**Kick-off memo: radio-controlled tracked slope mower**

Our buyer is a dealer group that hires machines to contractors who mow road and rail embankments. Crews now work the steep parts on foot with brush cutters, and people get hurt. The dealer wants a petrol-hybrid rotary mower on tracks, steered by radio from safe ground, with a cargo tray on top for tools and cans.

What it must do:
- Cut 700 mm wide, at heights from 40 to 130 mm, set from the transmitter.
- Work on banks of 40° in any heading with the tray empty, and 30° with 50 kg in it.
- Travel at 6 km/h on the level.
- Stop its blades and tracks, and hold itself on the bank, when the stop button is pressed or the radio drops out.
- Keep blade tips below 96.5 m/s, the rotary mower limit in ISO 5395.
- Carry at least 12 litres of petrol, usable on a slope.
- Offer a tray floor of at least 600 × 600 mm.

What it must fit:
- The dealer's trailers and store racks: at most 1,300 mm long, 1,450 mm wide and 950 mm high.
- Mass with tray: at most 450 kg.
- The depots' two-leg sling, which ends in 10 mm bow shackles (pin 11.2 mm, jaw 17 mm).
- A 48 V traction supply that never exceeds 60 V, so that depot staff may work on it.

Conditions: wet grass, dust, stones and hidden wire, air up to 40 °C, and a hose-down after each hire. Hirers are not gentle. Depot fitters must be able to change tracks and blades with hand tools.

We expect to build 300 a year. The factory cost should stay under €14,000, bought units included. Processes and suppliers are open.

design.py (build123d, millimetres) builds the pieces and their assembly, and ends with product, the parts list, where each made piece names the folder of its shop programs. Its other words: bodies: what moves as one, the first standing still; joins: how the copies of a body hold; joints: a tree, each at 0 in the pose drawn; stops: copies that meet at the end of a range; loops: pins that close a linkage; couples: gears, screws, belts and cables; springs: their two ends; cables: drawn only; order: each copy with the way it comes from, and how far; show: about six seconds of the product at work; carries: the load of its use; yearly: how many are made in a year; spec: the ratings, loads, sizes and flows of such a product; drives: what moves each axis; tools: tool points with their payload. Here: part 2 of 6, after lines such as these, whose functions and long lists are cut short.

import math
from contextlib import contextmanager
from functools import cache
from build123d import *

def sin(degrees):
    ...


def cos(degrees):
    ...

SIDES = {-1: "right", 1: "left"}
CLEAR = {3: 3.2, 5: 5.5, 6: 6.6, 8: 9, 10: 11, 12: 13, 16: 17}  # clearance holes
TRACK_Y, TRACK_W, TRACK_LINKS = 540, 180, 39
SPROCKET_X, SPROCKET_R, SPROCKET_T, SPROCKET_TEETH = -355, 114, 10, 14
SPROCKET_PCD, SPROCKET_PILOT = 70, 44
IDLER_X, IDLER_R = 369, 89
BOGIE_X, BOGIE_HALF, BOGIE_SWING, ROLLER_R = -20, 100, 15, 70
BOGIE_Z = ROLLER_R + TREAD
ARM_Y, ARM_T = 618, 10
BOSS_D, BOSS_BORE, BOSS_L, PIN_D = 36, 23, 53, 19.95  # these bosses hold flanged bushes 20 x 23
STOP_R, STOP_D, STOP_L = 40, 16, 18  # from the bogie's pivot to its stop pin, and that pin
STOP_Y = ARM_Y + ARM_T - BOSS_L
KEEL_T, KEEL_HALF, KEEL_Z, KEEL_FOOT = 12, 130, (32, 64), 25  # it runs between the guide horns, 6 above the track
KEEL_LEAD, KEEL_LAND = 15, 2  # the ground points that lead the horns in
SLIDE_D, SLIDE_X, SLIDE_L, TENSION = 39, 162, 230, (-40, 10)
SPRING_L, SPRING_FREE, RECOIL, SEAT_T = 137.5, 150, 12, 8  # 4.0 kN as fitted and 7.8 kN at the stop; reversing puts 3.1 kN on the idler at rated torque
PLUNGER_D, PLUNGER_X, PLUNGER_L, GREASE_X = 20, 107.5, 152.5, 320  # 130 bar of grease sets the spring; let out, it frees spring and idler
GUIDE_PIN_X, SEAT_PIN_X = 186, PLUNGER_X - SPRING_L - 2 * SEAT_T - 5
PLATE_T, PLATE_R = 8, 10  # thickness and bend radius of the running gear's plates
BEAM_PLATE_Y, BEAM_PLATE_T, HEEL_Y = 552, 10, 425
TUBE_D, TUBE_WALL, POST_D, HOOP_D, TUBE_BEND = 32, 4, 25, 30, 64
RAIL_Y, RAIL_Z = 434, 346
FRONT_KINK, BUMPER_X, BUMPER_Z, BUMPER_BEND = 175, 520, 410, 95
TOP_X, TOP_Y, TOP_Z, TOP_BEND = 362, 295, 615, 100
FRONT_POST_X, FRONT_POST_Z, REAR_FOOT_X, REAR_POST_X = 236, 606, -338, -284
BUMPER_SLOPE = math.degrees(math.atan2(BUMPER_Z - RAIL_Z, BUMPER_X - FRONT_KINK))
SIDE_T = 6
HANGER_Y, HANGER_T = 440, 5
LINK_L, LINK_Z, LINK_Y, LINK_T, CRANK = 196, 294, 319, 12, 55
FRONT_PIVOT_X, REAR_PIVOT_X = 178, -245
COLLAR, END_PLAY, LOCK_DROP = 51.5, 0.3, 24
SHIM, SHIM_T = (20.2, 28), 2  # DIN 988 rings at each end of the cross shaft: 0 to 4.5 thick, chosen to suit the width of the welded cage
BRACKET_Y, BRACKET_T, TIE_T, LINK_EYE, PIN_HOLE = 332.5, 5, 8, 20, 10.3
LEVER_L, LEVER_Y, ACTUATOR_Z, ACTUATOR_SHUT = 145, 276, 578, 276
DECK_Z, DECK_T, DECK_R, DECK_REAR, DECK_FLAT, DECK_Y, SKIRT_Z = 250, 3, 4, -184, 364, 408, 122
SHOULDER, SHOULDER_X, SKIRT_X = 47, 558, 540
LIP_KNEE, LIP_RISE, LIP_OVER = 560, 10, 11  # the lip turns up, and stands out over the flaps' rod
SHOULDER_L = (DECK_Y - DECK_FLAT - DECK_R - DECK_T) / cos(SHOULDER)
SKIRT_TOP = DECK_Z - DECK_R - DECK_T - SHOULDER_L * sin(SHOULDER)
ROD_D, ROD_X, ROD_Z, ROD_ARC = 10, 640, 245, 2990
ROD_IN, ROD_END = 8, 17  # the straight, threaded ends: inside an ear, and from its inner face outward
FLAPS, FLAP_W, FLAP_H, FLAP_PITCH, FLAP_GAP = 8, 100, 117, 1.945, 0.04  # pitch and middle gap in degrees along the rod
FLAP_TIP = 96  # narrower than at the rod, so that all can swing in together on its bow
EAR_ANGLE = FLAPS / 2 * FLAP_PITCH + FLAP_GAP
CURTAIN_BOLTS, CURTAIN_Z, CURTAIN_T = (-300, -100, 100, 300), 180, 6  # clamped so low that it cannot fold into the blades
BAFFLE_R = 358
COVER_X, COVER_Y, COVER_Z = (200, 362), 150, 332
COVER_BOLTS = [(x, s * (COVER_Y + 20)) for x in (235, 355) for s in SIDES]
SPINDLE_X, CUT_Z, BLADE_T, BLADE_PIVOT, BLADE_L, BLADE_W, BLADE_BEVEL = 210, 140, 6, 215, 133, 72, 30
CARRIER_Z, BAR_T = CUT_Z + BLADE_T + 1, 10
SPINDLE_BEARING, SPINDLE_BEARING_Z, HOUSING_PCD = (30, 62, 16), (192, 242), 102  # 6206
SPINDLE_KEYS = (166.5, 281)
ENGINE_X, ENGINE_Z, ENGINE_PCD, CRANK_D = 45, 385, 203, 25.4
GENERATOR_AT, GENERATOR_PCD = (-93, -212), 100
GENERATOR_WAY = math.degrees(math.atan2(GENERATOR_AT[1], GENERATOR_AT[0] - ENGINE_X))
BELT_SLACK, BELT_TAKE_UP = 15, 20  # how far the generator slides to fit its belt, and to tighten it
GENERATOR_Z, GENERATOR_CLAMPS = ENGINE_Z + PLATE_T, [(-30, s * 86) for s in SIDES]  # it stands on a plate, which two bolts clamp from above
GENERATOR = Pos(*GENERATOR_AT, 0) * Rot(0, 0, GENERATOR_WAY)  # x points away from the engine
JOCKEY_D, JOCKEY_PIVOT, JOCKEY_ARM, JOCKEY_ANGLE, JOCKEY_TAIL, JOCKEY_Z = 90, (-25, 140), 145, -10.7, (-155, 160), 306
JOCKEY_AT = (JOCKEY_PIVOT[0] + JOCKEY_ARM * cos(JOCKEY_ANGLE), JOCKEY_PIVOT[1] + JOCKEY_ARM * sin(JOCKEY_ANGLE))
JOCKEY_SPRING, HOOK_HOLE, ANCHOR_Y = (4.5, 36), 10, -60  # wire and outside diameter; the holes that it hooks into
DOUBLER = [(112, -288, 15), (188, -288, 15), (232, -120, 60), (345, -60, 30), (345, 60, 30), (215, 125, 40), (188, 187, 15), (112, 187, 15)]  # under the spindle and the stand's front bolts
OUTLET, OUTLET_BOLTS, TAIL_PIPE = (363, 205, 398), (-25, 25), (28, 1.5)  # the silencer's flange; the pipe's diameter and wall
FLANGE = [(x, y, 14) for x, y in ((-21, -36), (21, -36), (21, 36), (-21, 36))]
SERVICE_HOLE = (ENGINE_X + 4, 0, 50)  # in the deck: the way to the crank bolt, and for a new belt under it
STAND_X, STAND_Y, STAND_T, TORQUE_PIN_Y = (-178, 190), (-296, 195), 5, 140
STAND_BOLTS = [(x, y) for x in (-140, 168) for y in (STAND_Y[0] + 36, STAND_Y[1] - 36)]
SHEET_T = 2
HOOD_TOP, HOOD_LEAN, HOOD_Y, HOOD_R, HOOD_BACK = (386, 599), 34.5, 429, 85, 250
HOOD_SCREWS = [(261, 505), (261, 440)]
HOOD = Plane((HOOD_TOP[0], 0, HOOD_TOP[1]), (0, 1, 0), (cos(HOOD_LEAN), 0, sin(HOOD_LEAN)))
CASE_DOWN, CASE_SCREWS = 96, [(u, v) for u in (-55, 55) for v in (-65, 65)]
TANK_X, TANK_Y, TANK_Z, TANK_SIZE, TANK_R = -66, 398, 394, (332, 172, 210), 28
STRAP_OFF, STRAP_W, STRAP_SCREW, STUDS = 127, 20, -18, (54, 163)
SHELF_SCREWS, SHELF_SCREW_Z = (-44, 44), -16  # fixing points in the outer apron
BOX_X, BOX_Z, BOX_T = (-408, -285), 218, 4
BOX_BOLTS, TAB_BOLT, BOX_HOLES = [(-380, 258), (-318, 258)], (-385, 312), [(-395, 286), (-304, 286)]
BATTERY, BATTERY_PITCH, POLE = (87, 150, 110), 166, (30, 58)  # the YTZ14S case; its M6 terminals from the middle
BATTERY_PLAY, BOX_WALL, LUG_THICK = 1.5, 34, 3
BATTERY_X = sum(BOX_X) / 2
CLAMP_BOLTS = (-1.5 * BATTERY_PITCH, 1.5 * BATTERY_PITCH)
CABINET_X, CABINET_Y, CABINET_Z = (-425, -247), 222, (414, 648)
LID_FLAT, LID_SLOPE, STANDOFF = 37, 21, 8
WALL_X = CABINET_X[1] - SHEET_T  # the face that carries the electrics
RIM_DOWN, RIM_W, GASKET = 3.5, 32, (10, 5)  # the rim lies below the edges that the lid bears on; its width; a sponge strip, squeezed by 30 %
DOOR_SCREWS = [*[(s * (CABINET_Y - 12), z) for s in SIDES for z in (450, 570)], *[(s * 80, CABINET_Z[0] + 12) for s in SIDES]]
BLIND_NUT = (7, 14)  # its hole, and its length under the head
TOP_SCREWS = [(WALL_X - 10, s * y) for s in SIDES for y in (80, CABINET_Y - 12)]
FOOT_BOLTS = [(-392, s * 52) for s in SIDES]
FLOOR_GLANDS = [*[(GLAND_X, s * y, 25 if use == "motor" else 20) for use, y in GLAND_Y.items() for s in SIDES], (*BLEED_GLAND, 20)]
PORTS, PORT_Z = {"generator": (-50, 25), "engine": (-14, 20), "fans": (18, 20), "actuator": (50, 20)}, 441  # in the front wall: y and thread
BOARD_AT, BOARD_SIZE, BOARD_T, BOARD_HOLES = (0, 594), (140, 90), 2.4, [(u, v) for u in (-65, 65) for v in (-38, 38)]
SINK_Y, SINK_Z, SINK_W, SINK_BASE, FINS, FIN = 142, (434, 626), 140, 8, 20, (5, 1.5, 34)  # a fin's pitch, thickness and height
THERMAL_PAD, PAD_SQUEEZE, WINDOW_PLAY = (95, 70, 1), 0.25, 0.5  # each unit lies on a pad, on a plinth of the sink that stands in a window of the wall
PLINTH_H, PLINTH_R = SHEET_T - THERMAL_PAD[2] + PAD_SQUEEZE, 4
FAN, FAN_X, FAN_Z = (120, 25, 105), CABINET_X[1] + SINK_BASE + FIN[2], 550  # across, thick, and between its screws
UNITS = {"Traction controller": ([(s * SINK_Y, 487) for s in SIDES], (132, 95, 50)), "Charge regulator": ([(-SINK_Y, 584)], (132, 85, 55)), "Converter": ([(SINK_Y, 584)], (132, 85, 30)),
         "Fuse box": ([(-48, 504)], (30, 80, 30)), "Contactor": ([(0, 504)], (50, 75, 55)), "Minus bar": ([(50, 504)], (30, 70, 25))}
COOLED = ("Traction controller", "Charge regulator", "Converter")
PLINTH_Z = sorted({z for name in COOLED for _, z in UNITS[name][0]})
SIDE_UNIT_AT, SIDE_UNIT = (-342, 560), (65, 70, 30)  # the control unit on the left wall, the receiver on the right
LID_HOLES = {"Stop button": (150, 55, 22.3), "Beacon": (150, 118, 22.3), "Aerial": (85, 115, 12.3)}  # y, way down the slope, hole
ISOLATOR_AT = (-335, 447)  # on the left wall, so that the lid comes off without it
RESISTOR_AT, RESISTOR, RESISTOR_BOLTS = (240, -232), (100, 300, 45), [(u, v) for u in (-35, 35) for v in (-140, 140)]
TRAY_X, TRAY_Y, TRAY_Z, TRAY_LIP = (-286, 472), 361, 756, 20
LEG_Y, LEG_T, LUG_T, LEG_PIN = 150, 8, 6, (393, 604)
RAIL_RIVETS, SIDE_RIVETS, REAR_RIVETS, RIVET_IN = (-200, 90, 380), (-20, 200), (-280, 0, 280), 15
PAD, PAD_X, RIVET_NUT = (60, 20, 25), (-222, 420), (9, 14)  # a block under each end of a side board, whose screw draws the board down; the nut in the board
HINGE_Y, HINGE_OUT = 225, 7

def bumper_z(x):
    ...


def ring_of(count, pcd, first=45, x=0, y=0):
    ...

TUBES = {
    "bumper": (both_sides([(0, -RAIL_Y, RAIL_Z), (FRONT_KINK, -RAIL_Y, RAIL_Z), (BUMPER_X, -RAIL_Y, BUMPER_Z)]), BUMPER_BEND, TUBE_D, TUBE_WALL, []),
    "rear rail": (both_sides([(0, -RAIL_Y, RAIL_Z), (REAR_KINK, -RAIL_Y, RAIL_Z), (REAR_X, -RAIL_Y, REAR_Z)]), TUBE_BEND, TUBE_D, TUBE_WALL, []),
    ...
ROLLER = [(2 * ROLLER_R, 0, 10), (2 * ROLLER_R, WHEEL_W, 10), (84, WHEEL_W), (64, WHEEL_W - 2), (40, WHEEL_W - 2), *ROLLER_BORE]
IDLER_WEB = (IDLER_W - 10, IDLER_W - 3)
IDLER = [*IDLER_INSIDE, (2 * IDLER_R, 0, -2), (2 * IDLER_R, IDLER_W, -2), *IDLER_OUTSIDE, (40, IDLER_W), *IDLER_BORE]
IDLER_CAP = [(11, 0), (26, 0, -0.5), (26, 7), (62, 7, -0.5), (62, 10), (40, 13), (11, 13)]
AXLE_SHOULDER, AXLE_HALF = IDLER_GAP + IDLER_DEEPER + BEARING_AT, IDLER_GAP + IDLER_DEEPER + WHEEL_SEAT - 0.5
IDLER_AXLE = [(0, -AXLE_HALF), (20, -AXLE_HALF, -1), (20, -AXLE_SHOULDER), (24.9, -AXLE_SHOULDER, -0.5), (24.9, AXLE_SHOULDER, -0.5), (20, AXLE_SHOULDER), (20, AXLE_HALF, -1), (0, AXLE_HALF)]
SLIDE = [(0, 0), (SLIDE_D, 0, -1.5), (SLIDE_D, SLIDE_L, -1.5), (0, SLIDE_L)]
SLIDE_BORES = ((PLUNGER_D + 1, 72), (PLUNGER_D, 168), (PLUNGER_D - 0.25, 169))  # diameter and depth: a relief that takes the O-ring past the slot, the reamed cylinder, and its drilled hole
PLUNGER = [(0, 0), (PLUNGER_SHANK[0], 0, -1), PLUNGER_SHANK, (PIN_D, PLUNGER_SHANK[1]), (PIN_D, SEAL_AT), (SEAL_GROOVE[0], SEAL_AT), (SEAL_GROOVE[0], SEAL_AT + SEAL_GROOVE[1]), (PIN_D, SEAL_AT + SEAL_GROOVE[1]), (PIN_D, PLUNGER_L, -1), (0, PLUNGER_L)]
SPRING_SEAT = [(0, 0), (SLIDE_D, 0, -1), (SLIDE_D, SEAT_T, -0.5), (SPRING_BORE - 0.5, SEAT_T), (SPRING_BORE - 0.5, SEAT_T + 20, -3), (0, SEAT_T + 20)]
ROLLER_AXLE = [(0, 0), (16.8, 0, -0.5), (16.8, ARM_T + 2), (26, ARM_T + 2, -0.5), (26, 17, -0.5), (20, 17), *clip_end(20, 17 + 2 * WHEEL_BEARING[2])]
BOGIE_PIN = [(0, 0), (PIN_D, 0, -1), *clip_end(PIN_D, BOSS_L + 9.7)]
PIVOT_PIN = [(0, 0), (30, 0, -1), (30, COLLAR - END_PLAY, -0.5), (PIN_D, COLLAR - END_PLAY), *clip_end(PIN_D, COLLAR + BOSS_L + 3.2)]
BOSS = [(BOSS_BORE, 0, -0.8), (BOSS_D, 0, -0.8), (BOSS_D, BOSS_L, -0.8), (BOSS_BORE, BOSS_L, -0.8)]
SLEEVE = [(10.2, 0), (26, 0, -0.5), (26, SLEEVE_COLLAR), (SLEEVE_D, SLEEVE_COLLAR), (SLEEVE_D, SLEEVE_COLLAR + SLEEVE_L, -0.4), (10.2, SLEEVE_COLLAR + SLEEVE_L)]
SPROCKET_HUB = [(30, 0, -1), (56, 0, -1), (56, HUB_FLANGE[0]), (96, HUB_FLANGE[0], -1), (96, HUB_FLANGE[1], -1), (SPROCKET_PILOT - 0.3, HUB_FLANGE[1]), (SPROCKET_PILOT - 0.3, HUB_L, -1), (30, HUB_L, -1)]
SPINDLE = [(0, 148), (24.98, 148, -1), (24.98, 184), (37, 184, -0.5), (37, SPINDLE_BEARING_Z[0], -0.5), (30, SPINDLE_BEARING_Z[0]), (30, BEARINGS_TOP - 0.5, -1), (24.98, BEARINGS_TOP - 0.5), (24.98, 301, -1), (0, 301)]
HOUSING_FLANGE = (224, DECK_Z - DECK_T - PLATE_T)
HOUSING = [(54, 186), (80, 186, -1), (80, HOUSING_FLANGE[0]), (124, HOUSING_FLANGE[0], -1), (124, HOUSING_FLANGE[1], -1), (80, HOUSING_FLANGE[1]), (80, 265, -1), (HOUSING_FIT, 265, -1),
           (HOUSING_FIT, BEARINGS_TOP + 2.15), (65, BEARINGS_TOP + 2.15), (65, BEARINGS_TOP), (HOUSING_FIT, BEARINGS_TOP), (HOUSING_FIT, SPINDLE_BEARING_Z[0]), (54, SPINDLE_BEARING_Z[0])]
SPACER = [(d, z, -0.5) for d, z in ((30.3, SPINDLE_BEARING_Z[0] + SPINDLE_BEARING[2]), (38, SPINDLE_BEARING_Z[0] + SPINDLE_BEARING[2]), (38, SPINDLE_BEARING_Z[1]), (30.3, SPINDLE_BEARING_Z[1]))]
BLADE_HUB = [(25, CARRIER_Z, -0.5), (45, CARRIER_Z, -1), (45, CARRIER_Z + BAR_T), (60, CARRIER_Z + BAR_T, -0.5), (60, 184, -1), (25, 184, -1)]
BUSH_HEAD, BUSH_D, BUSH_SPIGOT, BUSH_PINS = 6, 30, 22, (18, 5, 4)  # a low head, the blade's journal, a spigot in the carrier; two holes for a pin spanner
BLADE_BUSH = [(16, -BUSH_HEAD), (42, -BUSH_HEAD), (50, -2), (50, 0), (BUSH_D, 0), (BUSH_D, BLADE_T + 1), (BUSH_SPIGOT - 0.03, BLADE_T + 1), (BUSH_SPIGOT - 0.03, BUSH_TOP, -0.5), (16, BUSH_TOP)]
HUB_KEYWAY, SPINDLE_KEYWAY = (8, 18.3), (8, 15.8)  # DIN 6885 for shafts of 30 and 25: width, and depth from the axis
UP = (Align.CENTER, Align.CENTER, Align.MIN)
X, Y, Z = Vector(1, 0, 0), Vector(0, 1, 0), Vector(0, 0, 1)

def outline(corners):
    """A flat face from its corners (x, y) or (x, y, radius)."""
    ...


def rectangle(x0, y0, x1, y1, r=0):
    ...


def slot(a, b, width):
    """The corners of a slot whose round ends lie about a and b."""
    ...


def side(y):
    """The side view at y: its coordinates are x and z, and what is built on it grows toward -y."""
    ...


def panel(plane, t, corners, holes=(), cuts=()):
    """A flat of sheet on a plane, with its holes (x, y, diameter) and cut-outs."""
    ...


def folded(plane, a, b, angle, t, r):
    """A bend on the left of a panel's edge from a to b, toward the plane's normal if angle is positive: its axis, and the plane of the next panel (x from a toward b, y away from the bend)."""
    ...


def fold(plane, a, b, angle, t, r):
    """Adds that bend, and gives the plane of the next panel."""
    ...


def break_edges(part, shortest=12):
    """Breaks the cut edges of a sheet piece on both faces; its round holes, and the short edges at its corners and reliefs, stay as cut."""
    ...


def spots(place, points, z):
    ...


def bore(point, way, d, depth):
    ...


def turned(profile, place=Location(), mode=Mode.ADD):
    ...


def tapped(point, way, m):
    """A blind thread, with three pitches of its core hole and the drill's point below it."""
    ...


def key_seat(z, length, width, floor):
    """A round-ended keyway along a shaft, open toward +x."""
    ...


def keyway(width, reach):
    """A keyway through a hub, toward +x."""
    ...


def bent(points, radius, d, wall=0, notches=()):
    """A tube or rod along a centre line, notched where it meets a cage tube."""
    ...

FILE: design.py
@cache
def make_sprocket():
    step = 360 / SPROCKET_TEETH
    tooth = outline([(SPROCKET_R - 8, -14), (SPROCKET_R + 12, -5, 3), (SPROCKET_R + 12, 5, 3), (SPROCKET_R - 8, 14)])
    window = outline([(50, 0, 7), (94, -29, 10), (102, 0, 20), (94, 29, 10)])
    with BuildPart() as sprocket:
        with BuildSketch():
            Circle(SPROCKET_R)
            with PolarLocations(0, SPROCKET_TEETH):
                add(tooth)
            with PolarLocations(0, SPROCKET_TEETH // 2, step / 2):
                add(window, mode=Mode.SUBTRACT)
            with PolarLocations(97, SPROCKET_TEETH // 2, 1.5 * step):
                Circle(6, mode=Mode.SUBTRACT)
            with Locations(*ring_of(4, SPROCKET_PCD)):
                Circle(CLEAR[10] / 2, mode=Mode.SUBTRACT)
            Circle(SPROCKET_PILOT / 2, mode=Mode.SUBTRACT)
        extrude(amount=SPROCKET_T / 2, both=True)
    return sprocket.part


@cache
def make_sprocket_hub():
    with BuildPart() as hub:
        turned(SPROCKET_HUB)
        keyway(*HUB_KEYWAY)
        with Locations(*ring_of(4, SPROCKET_PCD)):
            Hole(10 / 2)
    return hub.part


IDLER_RIBS, IDLER_HOLE = 6, (48, 13, -30)  # the drain hole's radius, diameter and angle


def idler_ribs():
    for k in range(IDLER_RIBS):
        with BuildSketch(Plane.XY.offset(IDLER_WEB[1])) as rib:
            with PolarLocations(58, 1, k * 360 / IDLER_RIBS):
                SlotOverall(20, 5)
        extrude(rib.sketch, amount=2, taper=15)


@cache
def make_idler_wheel():
    with BuildPart() as wheel:
        turned(IDLER)
        idler_ribs()
        with PolarLocations(IDLER_HOLE[0], 1, IDLER_HOLE[2]):
            Hole(IDLER_HOLE[1] / 2)
    return wheel.part


@cache
def make_idler_cap():
    with BuildPart() as cap:
        turned(IDLER_CAP)
    return cap.part


@cache
def make_idler_axle():
    with BuildPart() as axle:
        turned(IDLER_AXLE)
        for s in SIDES:
            tapped((0, 0, s * AXLE_HALF), -s * Z, 10)
    return axle.part


SLIDE_SLOT = [GUIDE_PIN_X - SLIDE_X - move for move in TENSION]
PLUNGER_SLOT = [GUIDE_PIN_X - PLUNGER_X - move for move in (-RECOIL, SPRING_FREE - SPRING_L)]
SLIDE_SLOT_W, AXLE_HOLE = 10.4, 25


def pin_slot(ends):
    """The guide pin's way through a round bar."""
    with BuildSketch(Plane.YZ) as way:
        add(outline(slot((0, ends[0]), (0, ends[1]), SLIDE_SLOT_W)))
    extrude(way.sketch, amount=SLIDE_D, both=True, mode=Mode.SUBTRACT)


@cache
def make_tension_slide():
    with BuildPart() as slide:  # it is also the grease cylinder
        turned(SLIDE)
        for d, depth in SLIDE_BORES:
            turned([(0, 0), (d, 0), (d, depth), (0, depth + 0.3 * d)], mode=Mode.SUBTRACT)
        bore((-SLIDE_D, 0, IDLER_X - SLIDE_X), X, AXLE_HOLE, 2 * SLIDE_D)
        bore((0, 0, GREASE_X - SLIDE_X), Y, 10, SLIDE_D)
        pin_slot(SLIDE_SLOT)
    return slide.part


@cache
def make_tension_plunger():
    with BuildPart() as plunger:
        turned(PLUNGER)
        pin_slot(PLUNGER_SLOT)
    return plunger.part


@cache
def make_spring_seat():
    with BuildPart() as seat:
        turned(SPRING_SEAT)
    return seat.part


@cache
def make_stop_pin():
    with BuildPart() as pin:
        Cylinder(STOP_D / 2, STOP_L, align=UP)
    return pin.part


@cache
def make_roller():
    with BuildPart() as roller:
        turned(ROLLER)
    return roller.part


@cache
def make_roller_axle():
    with BuildPart() as axle:
        turned(ROLLER_AXLE)
        tapped((0, 0, 0), Z, 10)
    return axle.part


@cache
def make_bogie_arm():
    end, half = BOGIE_HALF + 19, 19
    top = [(end, half, half), (34, half, 20), (14, 29, 20), (-14, 29, 20), (-34, half, 20), (-end, half, half)]
    with BuildPart() as arm:
        panel(side(0), ARM_T, top + [(-x, -z, r) for x, z, r in top], [(0, 0, BOSS_D + 0.3), *[(s * BOGIE_HALF, 0, 17) for s in SIDES]])
    return arm.part


@cache
def make_bogie_stop():
    low = KEEL_Z[1] - ARM_T - 3 - BOGIE_Z
    with BuildPart() as stop:  # its slot ends the bogie's swing, and its tail carries the keel
        with BuildSketch(side(0)):
            add(outline([(-KEEL_FOOT, low, 2), (KEEL_FOOT, low, 2), (31, STOP_R + 17, 14), (-31, STOP_R + 17, 14)]))
            Circle(BOSS_D / 2 + 0.15, mode=Mode.SUBTRACT)
            SlotArc(Edge.make_circle(STOP_R, start_angle=90 - BOGIE_SWING, end_angle=90 + BOGIE_SWING), STOP_D + 0.5, mode=Mode.SUBTRACT)
        extrude(amount=ARM_T)
    return stop.part


@cache
def make_keel_foot():
    with BuildPart() as foot:  # reaches over the outer horns
        panel(Plane.XY, ARM_T, rectangle(-KEEL_FOOT, 0, KEEL_FOOT, STOP_Y - TRACK_Y - KEEL_T / 2))
    return foot.part


@cache
def make_guide_keel(pointed=True):
    high, land = KEEL_Z[1] - KEEL_Z[0], (KEEL_T - KEEL_LAND) / 2
    half = [(KEEL_HALF - 25, 0, 40), (KEEL_HALF, 6), (KEEL_HALF, 18), (KEEL_FOOT + 15, high, 30)]
    with BuildPart() as keel:  # takes the side load of a bank from the horns, and rocks with the rollers
        panel(Plane.XY, KEEL_T, half + [(-c[0], *c[1:]) for c in reversed(half)])
        if pointed:
            with BuildSketch(Plane.XZ):
                for s in SIDES:
                    for face, edge in ((0, land), (KEEL_T, KEEL_T - land)):
                        add(outline([(s * KEEL_HALF, face), (s * KEEL_HALF, edge), (s * (KEEL_HALF - land * cos(KEEL_LEAD) / sin(KEEL_LEAD)), face)]))
            extrude(amount=high, both=True, mode=Mode.SUBTRACT)
    return keel.part


@cache
def make_bogie_pin():
    with BuildPart() as pin:
        turned(BOGIE_PIN)
    return pin.part


@cache
def make_pivot_boss():
    with BuildPart() as boss:
        turned(BOSS)
    return boss.part


# ---------------------------------------------------------------- deck lift


@cache
def make_pivot_pin():
    with BuildPart() as pin:
        turned(PIVOT_PIN)
        tapped((0, 0, 0), Z, 10)
    return pin.part


@cache
def make_lift_link():
    with BuildPart() as link:
        with BuildSketch(side(0)):
            add(outline([(0, -17), (LINK_L, -12), (LINK_L, 12), (16, 17), (14, CRANK), (-14, CRANK), (-20, 0)]))
            Circle(29)
            with Locations((LINK_L, 0), (0, CRANK)):
                Circle(18)
                Circle(LINK_EYE / 2, mode=Mode.SUBTRACT)
            Circle(BOSS_D / 2 + 0.15, mode=Mode.SUBTRACT)
        extrude(amount=LINK_T)
    return link.part


@cache
def make_link_sleeve():
    with BuildPart() as sleeve:
        turned(SLEEVE)
    return sleeve.part


CROSS_HALF, CROSS_WALL = HANGER_Y - COLLAR - SHIM_T - 1.5 - BOSS_L, 4


@cache
def make_cross_tube():
    with BuildPart() as tube:
        with BuildSketch(side(0)):
            Circle(BOSS_D / 2)
            Circle(BOSS_D / 2 - CROSS_WALL, mode=Mode.SUBTRACT)
        extrude(amount=CROSS_HALF, both=True)
    return tube.part


@cache
def make_lift_lever():
    with BuildPart() as lever:
        panel(side(0), LUG_T, [(-30, -33, 29), (LEVER_L + 14, -13, 13), (LEVER_L + 14, 13, 13), (-30, 33, 29)], [(0, 0, BOSS_D + 0.3), (LEVER_L, 0, PIN_HOLE)])
    return lever.part


@cache
def make_tie_rod():
    span = FRONT_PIVOT_X - REAR_PIVOT_X
    with BuildPart() as rod:
        with BuildSketch(side(0)):
            Rectangle(span, 20, align=(Align.MIN, Align.CENTER))
            with Locations((0, 0), (span, 0)):
                Circle(15)
                Circle(PIN_HOLE / 2, mode=Mode.SUBTRACT)
        extrude(amount=TIE_T)
    return rod.part


@cache
def make_deck_bracket_right():
    foot, wall = DECK_Z - LINK_Z, side(0)
    peak, toe = Vector(18, 28), Vector(96, foot)
    slope = (toe - peak).normalized()
    a, b = peak + slope * 10, peak + slope * 78
    with BuildPart() as bracket:
        panel(wall, BRACKET_T, [(-68, foot), (toe.X, toe.Y), (peak.X, peak.Y, 14), (-12, 24, 14)], [(0, 0, PIN_HOLE), (0, foot - 4, 40)])
        flange = fold(wall, (a.X, a.Y), (b.X, b.Y), -90, BRACKET_T, BRACKET_T + 1)
        panel(flange, BRACKET_T, [(0, 0), (68, 0), (68, 25, 3), (0, 25, 3)])
    return bracket.part


@cache
def make_deck_bracket_left():
    return mirror(make_deck_bracket_right(), about=Plane.XZ)


# ---------------------------------------------------------------- deck


def on_rod(angle):
    """The place on the flaps' rod so many degrees from its middle; x points out of the bow."""
    return Pos(ROD_X - ROD_ARC, 0, ROD_Z) * Rot(0, 0, angle) * Pos(ROD_ARC, 0, 0)


def at_ear(s):
    """The place on that rod at the inner face of an ear."""
    return on_rod(s * EAR_ANGLE) * Pos(0, s * ROD_IN, 0)


LIP = folded(Plane.XY.offset(DECK_Z - DECK_T), (LIP_KNEE, DECK_FLAT), (LIP_KNEE, -DECK_FLAT), LIP_RISE, DECK_T, DECK_R)[1]


@cache
def make_deck_shell(brushed=True):
    top, drop = Plane.XY.offset(DECK_Z - DECK_T), SKIRT_TOP - SKIRT_Z
    edge = [((p.X - LIP.origin.X) / cos(LIP_RISE), -p.Y) for p in ((at_ear(-1) * Pos(u, 0.1, 0)).position for u in (EAR_PEAK[0] - 4, LIP_OVER))]  # along an ear
    bow = (DECK_FLAT, edge[1][0] + edge[1][1] * sin(EAR_ANGLE), 0.96 * ROD_ARC)
    holes = [(SPINDLE_X, 0, 80.4), SERVICE_HOLE, *[(*p, CLEAR[10]) for p in ring_of(4, HOUSING_PCD, 45, SPINDLE_X) + STAND_BOLTS], *[(*p, CLEAR[8]) for p in COVER_BOLTS]]
    with BuildPart() as deck:
        panel(top, DECK_T, rectangle(DECK_REAR, -DECK_FLAT, LIP_KNEE, DECK_FLAT), holes)
        lip = fold(top, (LIP_KNEE, DECK_FLAT), (LIP_KNEE, -DECK_FLAT), LIP_RISE, DECK_T, DECK_R)
        panel(lip, DECK_T, [(0, 0), (2 * DECK_FLAT, 0), *[(DECK_FLAT + y, v) for v, y in edge], bow, *[(DECK_FLAT - y, v) for v, y in edge[::-1]]])
        for s in SIDES:
            ends = lambda front: [DECK_REAR, front][::s]
            run = lambda x, front: x - DECK_REAR if s > 0 else front - x
            shoulder = fold(top, *[(x, s * DECK_FLAT) for x in ends(SHOULDER_X)], -SHOULDER, DECK_T, DECK_R)
            panel(shoulder, DECK_T, [(run(x, SHOULDER_X), v) for x, v in ((DECK_REAR, 0), (SHOULDER_X, 0), (SKIRT_X, SHOULDER_L), (DECK_REAR, SHOULDER_L))])
            skirt = fold(shoulder, *[(run(x, SHOULDER_X), SHOULDER_L) for x in ends(SKIRT_X)], SHOULDER - 90, DECK_T, DECK_R)
            panel(skirt, DECK_T, [(run(x, SKIRT_X), v, r) for x, v, r in ((DECK_REAR, 0, 0), (SKIRT_X, 0, 0), (SKIRT_X, drop - 17, 0), (495, drop, 80), (DECK_REAR, drop, 20))],
                  cuts=[slot((run(498, SKIRT_X), drop - 18), (run(529, SKIRT_X), drop - 33), 10)])
        back = fold(top, (DECK_REAR, -350), (DECK_REAR, 350), -90, DECK_T, DECK_R)
        down = DECK_Z - DECK_T - DECK_R - CURTAIN_Z
        panel(back, DECK_T, [(0, 0), (700, 0), (700, down + 16, 5), (0, down + 16, 5)], [(350 + y, down, CLEAR[8]) for y in CURTAIN_BOLTS])
        if brushed:
            break_edges(deck.part)
    return deck.part


@cache
def make_deck_doubler(brushed=True):
    holes = [(SPINDLE_X, 0, 80.4), *[(*p, CLEAR[10]) for p in ring_of(4, HOUSING_PCD, 45, SPINDLE_X) + STAND_BOLTS[2:]]]
    with BuildPart() as doubler:  # takes the spindle's knocks and the belt's pull to the engine stand
        panel(Plane.XY, PLATE_T, DOUBLER, holes)
        if brushed:
            break_edges(doubler.part)
    return doubler.part


# An ear butts on the skirt, and a wing closes the corner between ear, shoulder and lip
EAR = at_ear(-1) * Pos(0, -DECK_T, 0)  # the right ear's outer face
EAR_BACK, EAR_PEAK = (SKIRT_X - EAR.position.X) / cos(EAR_ANGLE), (-8, 18)
SHOULDER_TOP = Vector(SHOULDER_X, -DECK_FLAT - (DECK_R + DECK_T) * sin(SHOULDER), DECK_Z - (DECK_R + DECK_T) * (1 - cos(SHOULDER)))
WING = [SHOULDER_TOP + Vector(SKIRT_X - SHOULDER_X, -SHOULDER_L * cos(SHOULDER), -SHOULDER_L * sin(SHOULDER)), (EAR * Pos(EAR_PEAK[0], 0, EAR_PEAK[1])).position, SHOULDER_TOP]
WING_PLANE = Plane(WING[0], WING[1] - WING[0], (WING[1] - WING[0]).cross(WING[2] - WING[0]))


@cache
def make_deck_ear():
    heel = (EAR * Pos(EAR_BACK, 0, 0)).position
    rise = (WING_PLANE.origin - heel).dot(WING_PLANE.z_dir) / WING_PLANE.z_dir.Z
    with BuildPart() as ear:
        panel(side(0), DECK_T, [(EAR_BACK, rise), (EAR_BACK, SKIRT_Z + 17 - ROD_Z), (-26, -86, 4), (-20, -102, 20), (2, -122, 2), (12, -110, 4), (15, 21, 2), EAR_PEAK], [(-8, -48, 6)], [slot((0, 0), (30, 0), ROD_D + 0.4)])
    return ear.part


@cache
def make_deck_wing():
    with BuildPart() as wing:
        panel(Plane.XY, DECK_T, [tuple(WING_PLANE.to_local_coords(p))[:2] for p in WING])
    return wing.part


@cache
def make_rod_lug():
    under = lambda x: (x, LIP.origin.Z + (ROD_X + x - LIP.origin.X) * math.tan(math.radians(LIP_RISE)) - ROD_Z)
    with BuildPart() as lug:  # carries the middle of the flaps' rod
        panel(side(0), DECK_T, [under(-50), (-14, -16, 6), (8, -16, 2), under(8)], cuts=[slot((0, 0), (30, 0), ROD_D + 0.4)])
    return lug.part

@cache
def make_flap_rod():
    ends = [on_rod(s * EAR_ANGLE) for s in SIDES]
    tips = [(at_ear(s) * Pos(0, s * ROD_END, 0)).position for s in SIDES]
    with BuildPart() as rod:
        with BuildLine() as middle:
            Line(tips[0], ends[0].position)
            ThreePointArc(ends[0].position, (ROD_X, 0, ROD_Z), ends[1].position)
            Line(ends[1].position, tips[1])
        with BuildSketch(Plane(tips[0], z_dir=ends[0].position - tips[0])):
            Circle(ROD_D / 2)
        sweep(path=middle.wire())
    return rod.part


FLAP_EYE, FLAP_CURL = 5.7, 280


@cache
def make_flap():
    face, half = Plane.YZ.offset(FLAP_EYE), FLAP_W / 2
    with BuildPart() as flap:
        panel(face, SHEET_T, [(-half, 0), (-FLAP_TIP / 2, -FLAP_H, 3), (FLAP_TIP / 2, -FLAP_H, 3), (half, 0)])
        fold(face, (-half, 0), (half, 0), -FLAP_CURL, SHEET_T, FLAP_EYE)
    return flap.part


BAFFLE_ANGLE, BAFFLE_END = 100, 25


@cache
def make_baffle(brushed=True):
    high = DECK_Z - DECK_T - SKIRT_Z - 8
    start = Plane((Rot(0, 0, 90 - BAFFLE_ANGLE / 2) * Pos(BAFFLE_R, 0, 0)).position, Z, (sin(BAFFLE_ANGLE / 2), cos(BAFFLE_ANGLE / 2), 0))
    with BuildPart() as baffle:  # a wall of the mulching chamber
        panel(start, DECK_T, rectangle(-high, 0, 0, BAFFLE_END))
        end = fold(start, (0, 0), (-high, 0), -BAFFLE_ANGLE, DECK_T, BAFFLE_R)
        panel(end, DECK_T, rectangle(0, 0, high, BAFFLE_END))
        if brushed:
            break_edges(baffle.part)
    return baffle.part


CURTAIN = rectangle(-DECK_Y + 8, SKIRT_Z - CURTAIN_Z, DECK_Y - 8, 16, 10)


@cache
def make_rear_curtain():
    with BuildPart() as curtain:
        panel(Plane.YZ, CURTAIN_T, CURTAIN, [(y, 0, CLEAR[8]) for y in CURTAIN_BOLTS])
    return curtain.part


@cache
def make_curtain_strip():
    with BuildPart() as strip:
        panel(Plane.YZ, DECK_T, rectangle(-350, -15, 350, 15, 5), [(y, 0, CLEAR[8]) for y in CURTAIN_BOLTS])
    return strip.part


@cache
def make_belt_cover():
    top, t, (x0, x1) = Plane.XY.offset(COVER_Z - SHEET_T), SHEET_T, COVER_X
    half, length, drop, lean = COVER_Y - 2 * t, x1 - x0, COVER_Z - DECK_Z - 4 * t, 72
    with BuildPart() as cover:
        panel(top, t, rectangle(x0, -half, x1, half))
        for s in SIDES:
            run = lambda x: x - x0 if s > 0 else x1 - x
            wall = fold(top, *[(x, s * half) for x in (x0, x1)[::s]], -90, t, t)
            panel(wall, t, [(run(x0), 0), (run(x1), 0), (run(x1 + 22), drop), (run(x0), drop)])
            foot = fold(wall, *sorted([(run(x0), drop), (run(x1 + 12), drop)]), 90, t, t)
            panel(foot, t, [(0, 0), (length + 12, 0), (length + 12, 32, 6), (0, 32, 6)], [(run(x) + 12 * (s < 0), abs(y) - COVER_Y - t, CLEAR[8]) for x, y in COVER_BOLTS if y * s > 0])
        front = fold(top, (x1, half - 3), (x1, 3 - half), -lean, t, t)
        panel(front, t, [(0, 0), (2 * half - 6, 0), (2 * half + 10, 80, 3), (-16, 80, 3)])
    return cover.part


@cache
def make_engine_stand():
    top, t, r, (x0, x1) = Plane.XY.offset(ENGINE_Z - STAND_T), STAND_T, STAND_T + 1, STAND_X
    length, drop = x1 - x0, ENGINE_Z - DECK_Z - 2 * (t + r)
    pull, root, tab = Vector(cos(GENERATOR_WAY), sin(GENERATOR_WAY)), JOCKEY_TAIL[0] + r + t / 2, (ANCHOR_Y - 26, ANCHOR_Y + 14)
    slots = [slot(Vector(p) - pull * BELT_SLACK, Vector(p) + pull * BELT_TAKE_UP, w) for p, w in [(GENERATOR_AT, 28), *[(p, 20) for p in ring_of(4, GENERATOR_PCD, 45, *GENERATOR_AT)]]]
    holes = [(ENGINE_X, 0, 90), (ENGINE_X, TORQUE_PIN_Y, CLEAR[8]), *[(*p, CLEAR[10]) for p in [JOCKEY_PIVOT, *ring_of(4, ENGINE_PCD, 45, ENGINE_X)]], *[(p.X, p.Y, 14) for p in spots(GENERATOR, GENERATOR_CLAMPS, 0)]]
    notch = [(x0, tab[1] + t), (root + t, tab[1] + t), (root + t, tab[1]), (root, tab[1]), (root, tab[0]), (root + t, tab[0]), (root + t, tab[0] - t), (x0, tab[0] - t)]
    with BuildPart() as stand:  # the generator's shaft and bolts run in the slots
        panel(top, t, rectangle(x0, STAND_Y[0] + t + r, x1, STAND_Y[1] - t - r) + notch, holes, slots)
        anchor, down = fold(top, (root, tab[0]), (root, tab[1]), -90, t, r), ENGINE_Z - t - r - JOCKEY_Z - PLATE_T / 2
        panel(anchor, t, [(0, 0), (tab[1] - tab[0], 0), (tab[1] - tab[0], down + 14, 6), (0, down + 14, 6)], [(ANCHOR_Y - tab[0], down, HOOK_HOLE)])  # the jockey's spring hooks in here
        for s, y in zip(SIDES, STAND_Y):
            run = lambda x: x - x0 if s > 0 else x1 - x
            leg = fold(top, *[(x, y - s * (t + r)) for x in (x0, x1)[::s]], -90, t, r)
            panel(leg, t, rectangle(0, 0, length, drop), cuts=[rectangle(run(-105), 25, run(115), drop - 15, 20)])
            foot = fold(leg, (0, drop), (length, drop), -90, t, r)
            panel(foot, t, [(0, 0), (length, 0), (length, 42, 8), (0, 42, 8)], [(run(bx), abs(by - y) - t - r, CLEAR[10]) for bx, by in STAND_BOLTS if by * s > 0])
    return stand.part


@cache
def make_generator_plate():
    half = [(64, 34, 20), (0, 102, 14), (-64, 102, 14)]
    slots = [slot((u - BELT_TAKE_UP, v), (u + BELT_SLACK, v), CLEAR[10]) for u, v in GENERATOR_CLAMPS]
    with BuildPart() as plate:
        panel(Plane.XY, PLATE_T, half + [(u, -v, r) for u, v, r in reversed(half)], [(0, 0, 28), *[(*p, CLEAR[8]) for p in ring_of(4, GENERATOR_PCD, 45 - GENERATOR_WAY)]], slots)
    return plate.part


@cache
def make_jockey_arm():
    with BuildPart() as arm:  # pushed back to change the belt, its tail stops on the stand's leg
        with BuildSketch():
            for end, d in ((JOCKEY_AT, CLEAR[10]), (JOCKEY_TAIL, HOOK_HOLE)):
                add(outline(slot(JOCKEY_PIVOT, end, 24 if end == JOCKEY_TAIL else 32)))
                with Locations(end):
                    Circle(d / 2, mode=Mode.SUBTRACT)
            with Locations(JOCKEY_PIVOT):
                Circle(29)
                Circle(BOSS_D / 2 + 0.15, mode=Mode.SUBTRACT)
        extrude(amount=PLATE_T)
    return arm.part


@cache
def make_tail_pipe():
    with BuildPart() as pipe:
        bent(*TUBES["tail pipe"])
    return pipe.part


@cache
def make_pipe_flange():
    with BuildPart() as flange:
        panel(Plane.XY.offset(-SIDE_T), SIDE_T, FLANGE, [(0, 0, TAIL_PIPE[0] + 0.2), *[(0, y, CLEAR[6]) for y in OUTLET_BOLTS]])
    return flange.part


# ---------------------------------------------------------------- spindle and blades


@cache
def make_spindle_housing():
    with BuildPart() as housing:
        turned(HOUSING)
        for x, y in ring_of(4, HOUSING_PCD):
            bore((x, y, HOUSING_FLANGE[0]), Z, 10, 20)
    return housing.part


SPINDLE_KEY = (25, 8, 8.5)  # DIN 6885 for a 25 mm shaft: length, width, floor from the axis


@cache
def make_spindle():
    with BuildPart() as spindle:
        turned(SPINDLE)
        tapped((0, 0, SPINDLE[0][1]), Z, 12)
        tapped((0, 0, SPINDLE[-1][1]), -Z, 12)
        for z in SPINDLE_KEYS:
            key_seat(z, *SPINDLE_KEY)
    return spindle.part


@cache
def make_bearing_spacer():
    with BuildPart() as spacer:
        turned(SPACER)
    return spacer.part


@cache
def make_blade_hub():
    with BuildPart() as hub:
        turned(BLADE_HUB)
        keyway(*SPINDLE_KEYWAY)
    return hub.part


@cache
def make_blade_carrier(brushed=True):
    end = BLADE_PIVOT + 34
    half = [(end, 32, 30), (0, 62, 120), (-end, 32, 30)]
    with BuildPart() as carrier:
        panel(Plane.XY, BAR_T, half + [(-x, -y, r) for x, y, r in half], [(0, 0, 45.3), *[(s * BLADE_PIVOT, 0, BUSH_SPIGOT) for s in SIDES]])
        if brushed:
            break_edges(carrier.part)
    return carrier.part


WRAP_RING = (101.6, 3, 42)


@cache
def make_wrap_ring():
    with BuildPart() as ring:  # keeps wire and grass off the lower bearing
        Cylinder(WRAP_RING[0] / 2, WRAP_RING[2], align=UP)
        Hole(WRAP_RING[0] / 2 - WRAP_RING[1])
    return ring.part


BLADE_ROOT, BLADE_LAND, BLADE_EYE = 26, 1, BUSH_D + 0.3


@cache
def make_blade(sharp=True):
    half = BLADE_W / 2
    edge = [(-BLADE_ROOT, BLADE_ROOT, BLADE_ROOT), (40, BLADE_ROOT, 10), (52, half), (BLADE_L, half)]
    run = (BLADE_T + 1 - BLADE_LAND) / math.tan(math.radians(BLADE_BEVEL))
    with BuildPart() as blade:
        panel(Plane.XY, BLADE_T, edge + [(c[0], -c[1], *c[2:]) for c in reversed(edge)], [(0, 0, BLADE_EYE)])
        if sharp:
            with BuildSketch(Plane.YZ):  # two cutting edges, so that it can be swapped over
                for s in SIDES:
                    add(outline([(s * half, BLADE_LAND), (s * half, BLADE_T + 1), (s * (half - run), BLADE_T + 1)]))
            extrude(amount=BLADE_L, mode=Mode.SUBTRACT)
    return blade.part


@cache
def make_blade_bush():
    with BuildPart() as bush:  # it is the nut of the blade bolt, whose head lies safe above the carrier
        turned(BLADE_BUSH)
        for s in SIDES:
            bore((s * BUSH_PINS[0], 0, -BUSH_HEAD), Z, *BUSH_PINS[1:])
    return bush.part


# ---------------------------------------------------------------- hood, tank holders, battery box, cabinet


@cache
def make_hood(brushed=True):
    flat, inner = HOOD_Y - HOOD_R, HOOD.offset(-SHEET_T)
    hem = Plane((FRONT_KINK, 0, RAIL_Z), Y, (-sin(BUMPER_SLOPE), 0, cos(BUMPER_SLOPE))).offset(TUBE_D / 2 + 2)  # the lower edge follows the bumper
    down = lambda p: p - HOOD.y_dir * ((p - hem.origin).dot(hem.z_dir) / HOOD.y_dir.dot(hem.z_dir))
    depth = (down(HOOD.origin) - HOOD.origin).length
    knee, blend = (HOOD.origin - HOOD.z_dir * back for back in (HOOD_R, HOOD_R + 3))
    corner = Face.extrude(Edge.make_three_point_arc(*[knee + Y * (-flat - HOOD_R * sin(a)) + HOOD.z_dir * HOOD_R * cos(a) for a in (0, 45, 90)]), HOOD.y_dir * -2 * depth).split(hem)
    inward = -1 if corner.normal_at(corner.center()).dot(HOOD.z_dir) > 0 else 1
    with BuildPart() as hood:
        panel(inner, SHEET_T, rectangle(-flat, -depth, 0, 0), cuts=[rectangle(-LEG_Y - 48, -22, -LEG_Y + 28, 10, 5)], holes=[(u, v - CASE_DOWN, CLEAR[5]) for u, v in CASE_SCREWS if u < 0])
        thicken(corner, inward * SHEET_T)
        panel(side(SHEET_T - HOOD_Y), SHEET_T, [(knee.X, knee.Z), (down(knee).X, down(knee).Z), (292, bumper_z(292) + 18.3, 5), (HOOD_BACK, 420, 5), (HOOD_BACK, 522, 5), (blend.X, blend.Z, 20)], [(*p, CLEAR[6]) for p in HOOD_SCREWS])
        with BuildSketch(side(SHEET_T - HOOD_Y)):
            SlotArc(Edge.make_three_point_arc((280, 487), (322, 458), (355, 419)), 11)
        extrude(amount=SHEET_T, mode=Mode.SUBTRACT)
        mirror(about=Plane.XZ)
        if brushed:
            break_edges(hood.part)
    return hood.part


@cache
def make_tank_shelf(brushed=True):
    t, top = SHEET_T, Plane.XY.offset(-SHEET_T)
    long, wide = TANK_SIZE[0] / 2 - t, TANK_SIZE[1] / 2 - 2 * t
    with BuildPart() as shelf:
        panel(top, t, rectangle(-long, -wide, long, wide))
        for s in SIDES:
            apron = fold(top, (-s * (long - 8), s * wide), (s * (long - 8), s * wide), -90, t, t)
            panel(apron, t, [(0, 0), (2 * long - 16, 0), (2 * long - 16, 24, 5), (0, 24, 5)], [(long - 8 + k * STRAP_OFF, -STRAP_SCREW - 2 * t, CLEAR[6]) for k in SIDES]
                  + [(long - 8 + u, -SHELF_SCREW_Z - 2 * t, 8.7) for u in SHELF_SCREWS if s < 0])
            lip = fold(top, (s * long, s * (wide - 8)), (s * long, -s * (wide - 8)), 90, t, t)
            panel(lip, t, [(0, 0), (2 * wide - 16, 0), (2 * wide - 16, 14, 4), (0, 14, 4)])
        if brushed:
            break_edges(shelf.part)
    return shelf.part


@cache
def make_tank_strap():
    t, half, top = SHEET_T, STRAP_W / 2, Plane.XY.offset(TANK_SIZE[2])
    flat, knee = TANK_SIZE[1] / 2 - TANK_R, TANK_SIZE[2] - TANK_R
    with BuildPart() as strap:
        panel(top, t, rectangle(-half, -flat, half, flat))
        for s in SIDES:
            leg = fold(top, (-s * half, s * flat), (s * half, s * flat), -90, t, TANK_R)
            panel(leg, t, [(0, 0), (STRAP_W, 0), (STRAP_W, knee + 31, 5), (0, knee + 31, 5)], [(half, knee - z, 6) for z in STUDS if s < 0],
                  [slot((half, knee - STRAP_SCREW - 3), (half, knee - STRAP_SCREW + 3), CLEAR[6])])  # the slots let it be drawn down on the tank
    return strap.part


@cache
def make_tank_guard_right(brushed=True):
    t, face, low, high, r = SHEET_T, side(-TANK_SIZE[1] / 2 - SHEET_T), 18, 189, 20
    knee = TANK_SIZE[0] / 2 + 5 - r
    with BuildPart() as guard:
        panel(face, t, [(-164, low, 3), (knee, low), (knee, high), (-164, high, 3)], [(s * STRAP_OFF, z, CLEAR[6]) for s in SIDES for z in STUDS], [slot((-80, z), (-80, z + 56), 12) for z in (32, 114)])
        front = fold(face, (knee, high), (knee, low), -90, t, r)
        panel(front, t, [(0, 0), (high - low, 0), (high - low, 130, 3), (0, 130, 3)], [(u, v, 5) for u, v in ((42, 104), (64, 118), (128, 120), (150, 108))])
        if brushed:
            break_edges(guard.part)
    return guard.part


@cache
def make_tank_guard_left(brushed=True):
    return mirror(make_tank_guard_right(brushed), about=Plane.XZ)


@cache
def make_battery_box(brushed=True):
    t, floor = BOX_T, Plane.XY.offset(BOX_Z)
    x0, x1, half, knee = BOX_X[0] + 2 * t, BOX_X[1] - 2 * t, HEEL_Y - 2 * t, BOX_Z + 2 * t
    with BuildPart() as box:
        panel(floor, t, rectangle(x0, -half, x1, half), [(BATTERY_X, y, 8.7) for y in CLAMP_BOLTS])
        for s, x in zip(SIDES, (x0, x1)):
            wall = fold(floor, (x, s * (half - 5)), (x, -s * (half - 5)), 90, t, t)
            panel(wall, t, [(0, 0), (2 * half - 10, 0), (2 * half - 10, BOX_WALL, 4), (0, BOX_WALL, 4)])
            fold(floor, *[(u, s * half) for u in (x0 + 2, x1 - 2)[::s]], 90, t, t)
            panel(side(s * (HEEL_Y - t / 2) + t / 2), t, [(x0 + 2, knee), (x1 - 2, knee), (x1 - 2, 296, 6), (-352, 296, 6), (-366, 329, 6), (BOX_X[0] + 4, 329, 6), (BOX_X[0] + 4, 240, 4), (x0 + 2, knee + 3, 4)],
                  [*[(*p, CLEAR[10]) for p in (*BOX_BOLTS, TAB_BOLT)], *[(*p, 6) for p in BOX_HOLES]])
        if brushed:
            break_edges(box.part)
    return box.part


@cache
def make_battery_frame():
    half, (w, l, _) = 2.5 * BATTERY_PITCH, BATTERY
    wide, long = w / 2 + BATTERY_PLAY, l / 2 + BATTERY_PLAY
    windows = [rectangle(-wide, k * BATTERY_PITCH - long, wide, k * BATTERY_PITCH + long, 2) for k in range(-2, 3)]
    with BuildPart() as frame:  # keeps the batteries in their places
        panel(Plane.XY, BOX_T, rectangle(-wide - 8, -half, wide + 8, half, 4), [(0, y, CLEAR[6]) for y in CLAMP_BOLTS], windows)
    return frame.part


@cache
def make_battery_clamp():
    with BuildPart() as clamp:
        panel(Plane.XY, SIDE_T, rectangle(-15, -2.3 * BATTERY_PITCH, 15, 2.3 * BATTERY_PITCH, 5), [(0, y, CLEAR[6]) for y in CLAMP_BOLTS])
    return clamp.part


def unit_screws(size):
    """The screws of a unit in the cabinet, from its middle: one in each corner of a cooled unit, and two in the others."""
    if size in [UNITS[name][1] for name in COOLED]:
        return [(u * (size[0] / 2 - 6), v * (size[1] / 2 - 10)) for u in SIDES for v in SIDES]
    return [(s * (size[0] / 2 - 10), s * (size[1] / 2 - 10)) for s in SIDES]


def pad_corners(y, z, play=0):
    """The outline of a thermal pad and its plinth about (y, z); with play, that of their window."""
    u, v = THERMAL_PAD[0] / 2 + play, THERMAL_PAD[1] / 2 + play
    return rectangle(y - u, z - v, y + u, z + v, PLINTH_R + play)


LID_TOP = Plane.XY.offset(CABINET_Z[1])
LID_KNEE = CABINET_X[1] - LID_FLAT
LID = folded(LID_TOP, (LID_KNEE, -CABINET_Y), (LID_KNEE, CABINET_Y), -LID_SLOPE, SHEET_T, SHEET_T)[1]
LID_L = (LID_KNEE - CABINET_X[0] - SHEET_T) / cos(LID_SLOPE)


def roof(inset, r=SHEET_T):
    """The corners (x, z, radius) of the two knees of a line that runs so far inside the lid."""
    lean, steep = math.tan(math.radians(LID_SLOPE / 2)), math.tan(math.radians(45 - LID_SLOPE / 2))
    knee = LID_KNEE - SHEET_T * lean
    eave = CABINET_Z[1] - (knee - CABINET_X[0]) * math.tan(math.radians(LID_SLOPE))
    return [(knee + inset * lean, CABINET_Z[1] - inset, r), (CABINET_X[0] + inset, eave - inset * steep, r)]


def rim_band(outer, t, top, rest, brow):
    """A frame of thickness t under the lid. top: from the front wall to its edge; rest: from floor and cheeks to its outer and inner edge; brow: the corners of its window's upper end."""
    half, floor, r = CABINET_Y - SHEET_T, CABINET_Z[0] + SHEET_T, RIM_DOWN + 2 * SHEET_T - outer
    skin = lambda inset, radius: [(WALL_X - top, CABINET_Z[1] - inset), *roof(inset, radius), (CABINET_X[0] + inset, floor + rest[0])]
    panel(side(half - rest[0]), 2 * (half - rest[0]), skin(outer, r) + skin(outer + t, r - t)[::-1])
    with BuildSketch(side(0)) as window:
        add(outline([(CABINET_X[0] - 10, floor + rest[1]), (brow[0][0], floor + rest[1]), *brow, (CABINET_X[0] - 10, brow[-1][1])]))
    extrude(window.sketch, amount=half - rest[1], both=True, mode=Mode.SUBTRACT)


def unit_holes(names):
    return [(y - u, z + v, CLEAR[5]) for name in names for y, z in UNITS[name][0] for u, v in unit_screws(UNITS[name][1])]


@cache
def make_cabinet():
    t, wall, (z0, z1), half = SHEET_T, Plane.YZ.offset(WALL_X), CABINET_Z, CABINET_Y - SHEET_T
    holes = unit_holes(UNITS) + [(y, PORT_Z, m + 0.2) for y, m in PORTS.values()] + [(BOARD_AT[0] + u, BOARD_AT[1] + v, 4.2) for u, v in BOARD_HOLES]
    with BuildPart() as cabinet:
        panel(wall, t, rectangle(-half, z0 + 2 * t, half, z1), holes, [pad_corners(s * SINK_Y, z, WINDOW_PLAY) for s in SIDES for z in PLINTH_Z])
        fold(wall, (half, z0 + 2 * t), (-half, z0 + 2 * t), -90, t, t)
        panel(Plane.XY.offset(z0), t, rectangle(CABINET_X[0], -half, WALL_X - t, half), [*[(x, y, m + 0.2) for x, y, m in FLOOR_GLANDS], *[(*p, CLEAR[6]) for p in FOOT_BOLTS]])
    return cabinet.part


def cabinet_cheek(s):
    (x0, x1), (z0, z1) = CABINET_X, CABINET_Z
    with BuildPart() as cheek:
        panel(side(0), SHEET_T, [(x1, z0, 2 * SHEET_T), (x1, z1), *roof(0), (x0, z0)],
              [(REAR_POST_X, TOP_Z, CLEAR[8]), *[(*ISOLATOR_AT, 22.3)] * (s > 0), *[(SIDE_UNIT_AT[0] + u * s, SIDE_UNIT_AT[1] + v, CLEAR[5]) for u, v in unit_screws(SIDE_UNIT)]])
    return cheek.part


@cache
def make_cabinet_cheek_right():
    return cabinet_cheek(-1)


@cache
def make_cabinet_cheek_left():
    return cabinet_cheek(1)


def lid_screws(inset):
    """Where the lid's screws pass a face so far inside it, and the way out."""
    return [(Vector(CABINET_X[0] + inset, y, z), -X) for y, z in DOOR_SCREWS] + [(Vector(x, y, CABINET_Z[1] - inset), Z) for x, y in TOP_SCREWS]


@cache
def make_cabinet_rim():
    with BuildPart() as rim:  # carries the lid's gasket
        rim_band(RIM_DOWN, SHEET_T, 0, (0, RIM_W), [(p.X, p.Z) for p in (LID.from_local_coords((0, 10, h)) for h in (-10, 10))])
        for point, way in lid_screws(RIM_DOWN):
            bore(point, -way, BLIND_NUT[0], SHEET_T)
    return rim.part


@cache
def make_lid_gasket():
    (wide, thick), inside = GASKET, RIM_W - 2
    with BuildPart() as gasket:  # drawn at its free thickness
        rim_band(RIM_DOWN - thick, thick, inside - wide, (inside - wide, inside), [(WALL_X - inside, CABINET_Z[1] + h) for h in (-10, 10)])
    return gasket.part


@cache
def make_cabinet_lid(brushed=True):
    t, width, front = SHEET_T, 2 * CABINET_Y, CABINET_X[1]
    with BuildPart() as lid:
        panel(LID_TOP, t, rectangle(LID_KNEE, -CABINET_Y, front, CABINET_Y), [(*p, CLEAR[5]) for p in TOP_SCREWS])
        lip = fold(LID_TOP, (front, CABINET_Y), (front, -CABINET_Y), -90, t, t)
        panel(lip, t, [(0, 0), (width, 0), (width, 18, 3), (0, 18, 3)])
        slope = fold(LID_TOP, (LID_KNEE, -CABINET_Y), (LID_KNEE, CABINET_Y), -LID_SLOPE, t, t)
        panel(slope, t, rectangle(0, 0, width, LID_L), [(CABINET_Y + y, v, d) for y, v, d in LID_HOLES.values()])
        door = fold(slope, (0, LID_L), (width, LID_L), LID_SLOPE - 90, t, t)
        drop = door.origin.Z - CABINET_Z[0]
        panel(door, t, [(0, 0), (width, 0), (width, drop, 3), (0, drop, 3)], [(CABINET_Y + y, door.origin.Z - z, CLEAR[5]) for y, z in DOOR_SCREWS])
        if brushed:
            break_edges(lid.part)
    return lid.part


# A heat sink's section, out from the wall and across; it is sawn from a comb profile with side flanges, whose back is milled down round the plinths
COMB = [(0, SINK_W / 2, 0), (0, -SINK_W / 2, 0), (SINK_BASE, -SINK_W / 2, 0),
        *[(u, (k - (FINS - 1) / 2) * FIN[0] + s * FIN[1] / 2, 0) for k in range(FINS) for u, s in ((SINK_BASE, -1), (SINK_BASE + FIN[2], -1), (SINK_BASE + FIN[2], 1), (SINK_BASE, 1))], (SINK_BASE, SINK_W / 2, 0)]
SINK_HOLES = [(y - SINK_Y, z, d) for y, z, d in unit_holes(COOLED) if y > 0]
FAN_SCREWS = [(u * FAN[2] / 2, FAN_Z + v * FAN[2] / 2) for u in SIDES for v in SIDES]


@cache
def make_heat_sink():
    with BuildPart() as sink:  # 0.11 K/W with its fan
        panel(Plane.XY.offset(SINK_Z[0]), SINK_Z[1] - SINK_Z[0], COMB)
        for z in PLINTH_Z:
            panel(Plane.YZ.offset(-PLINTH_H), PLINTH_H, pad_corners(0, z))
        for y, z, d in SINK_HOLES + [(*p, 4) for p in FAN_SCREWS]:
            bore((0, y, z), X, d, SINK_BASE)
    return sink.part


@cache
def make_resistor_shelf():
    front, right = math.hypot(BUMPER_X - FRONT_KINK, BUMPER_Z - RAIL_Z) - TUBE_D / 2, TUBE_D / 2 - RAIL_Y
    rear, left = RESISTOR_AT[0] - RESISTOR[0] / 2 - 5, RESISTOR_AT[1] + RESISTOR[1] / 2 + 5
    with BuildPart() as shelf:
        panel(Plane.XY.offset(-BOX_T / 2), BOX_T, [(rear, right), (front, right, BUMPER_BEND - TUBE_D / 2), (front, left), (rear, left, 10)], [(RESISTOR_AT[0] + u, RESISTOR_AT[1] + v, 8.7) for u, v in RESISTOR_BOLTS],
              [rectangle(RESISTOR_AT[0] - 38, RESISTOR_AT[1] - 115, RESISTOR_AT[0] + 55, RESISTOR_AT[1] + 115, 15)])
    return shelf.part


@cache
def make_safety_board():
    with BuildPart() as board:
        panel(Plane.XY, BOARD_T, rectangle(-BOARD_SIZE[0] / 2, -BOARD_SIZE[1] / 2, BOARD_SIZE[0] / 2, BOARD_SIZE[1] / 2), [(*p, CLEAR[3]) for p in BOARD_HOLES])
    return board.part


# ---------------------------------------------------------------- tray

SIDE_RIVET_SPOTS = [(x, s * (TRAY_Y - RIVET_IN)) for x in SIDE_RIVETS for s in SIDES]
PAD_SPOTS = [(x, s * (TRAY_Y - RIVET_IN)) for x in PAD_X for s in SIDES]
REAR_RIVET_SPOTS = [(TRAY_X[0] + RIVET_IN, y) for y in REAR_RIVETS]
RAIL_RIVET_SPOTS = [(x, s * LEG_Y) for x in RAIL_RIVETS for s in SIDES]
HINGE_AT = (TRAY_X[1] + HINGE_OUT, TRAY_Z)
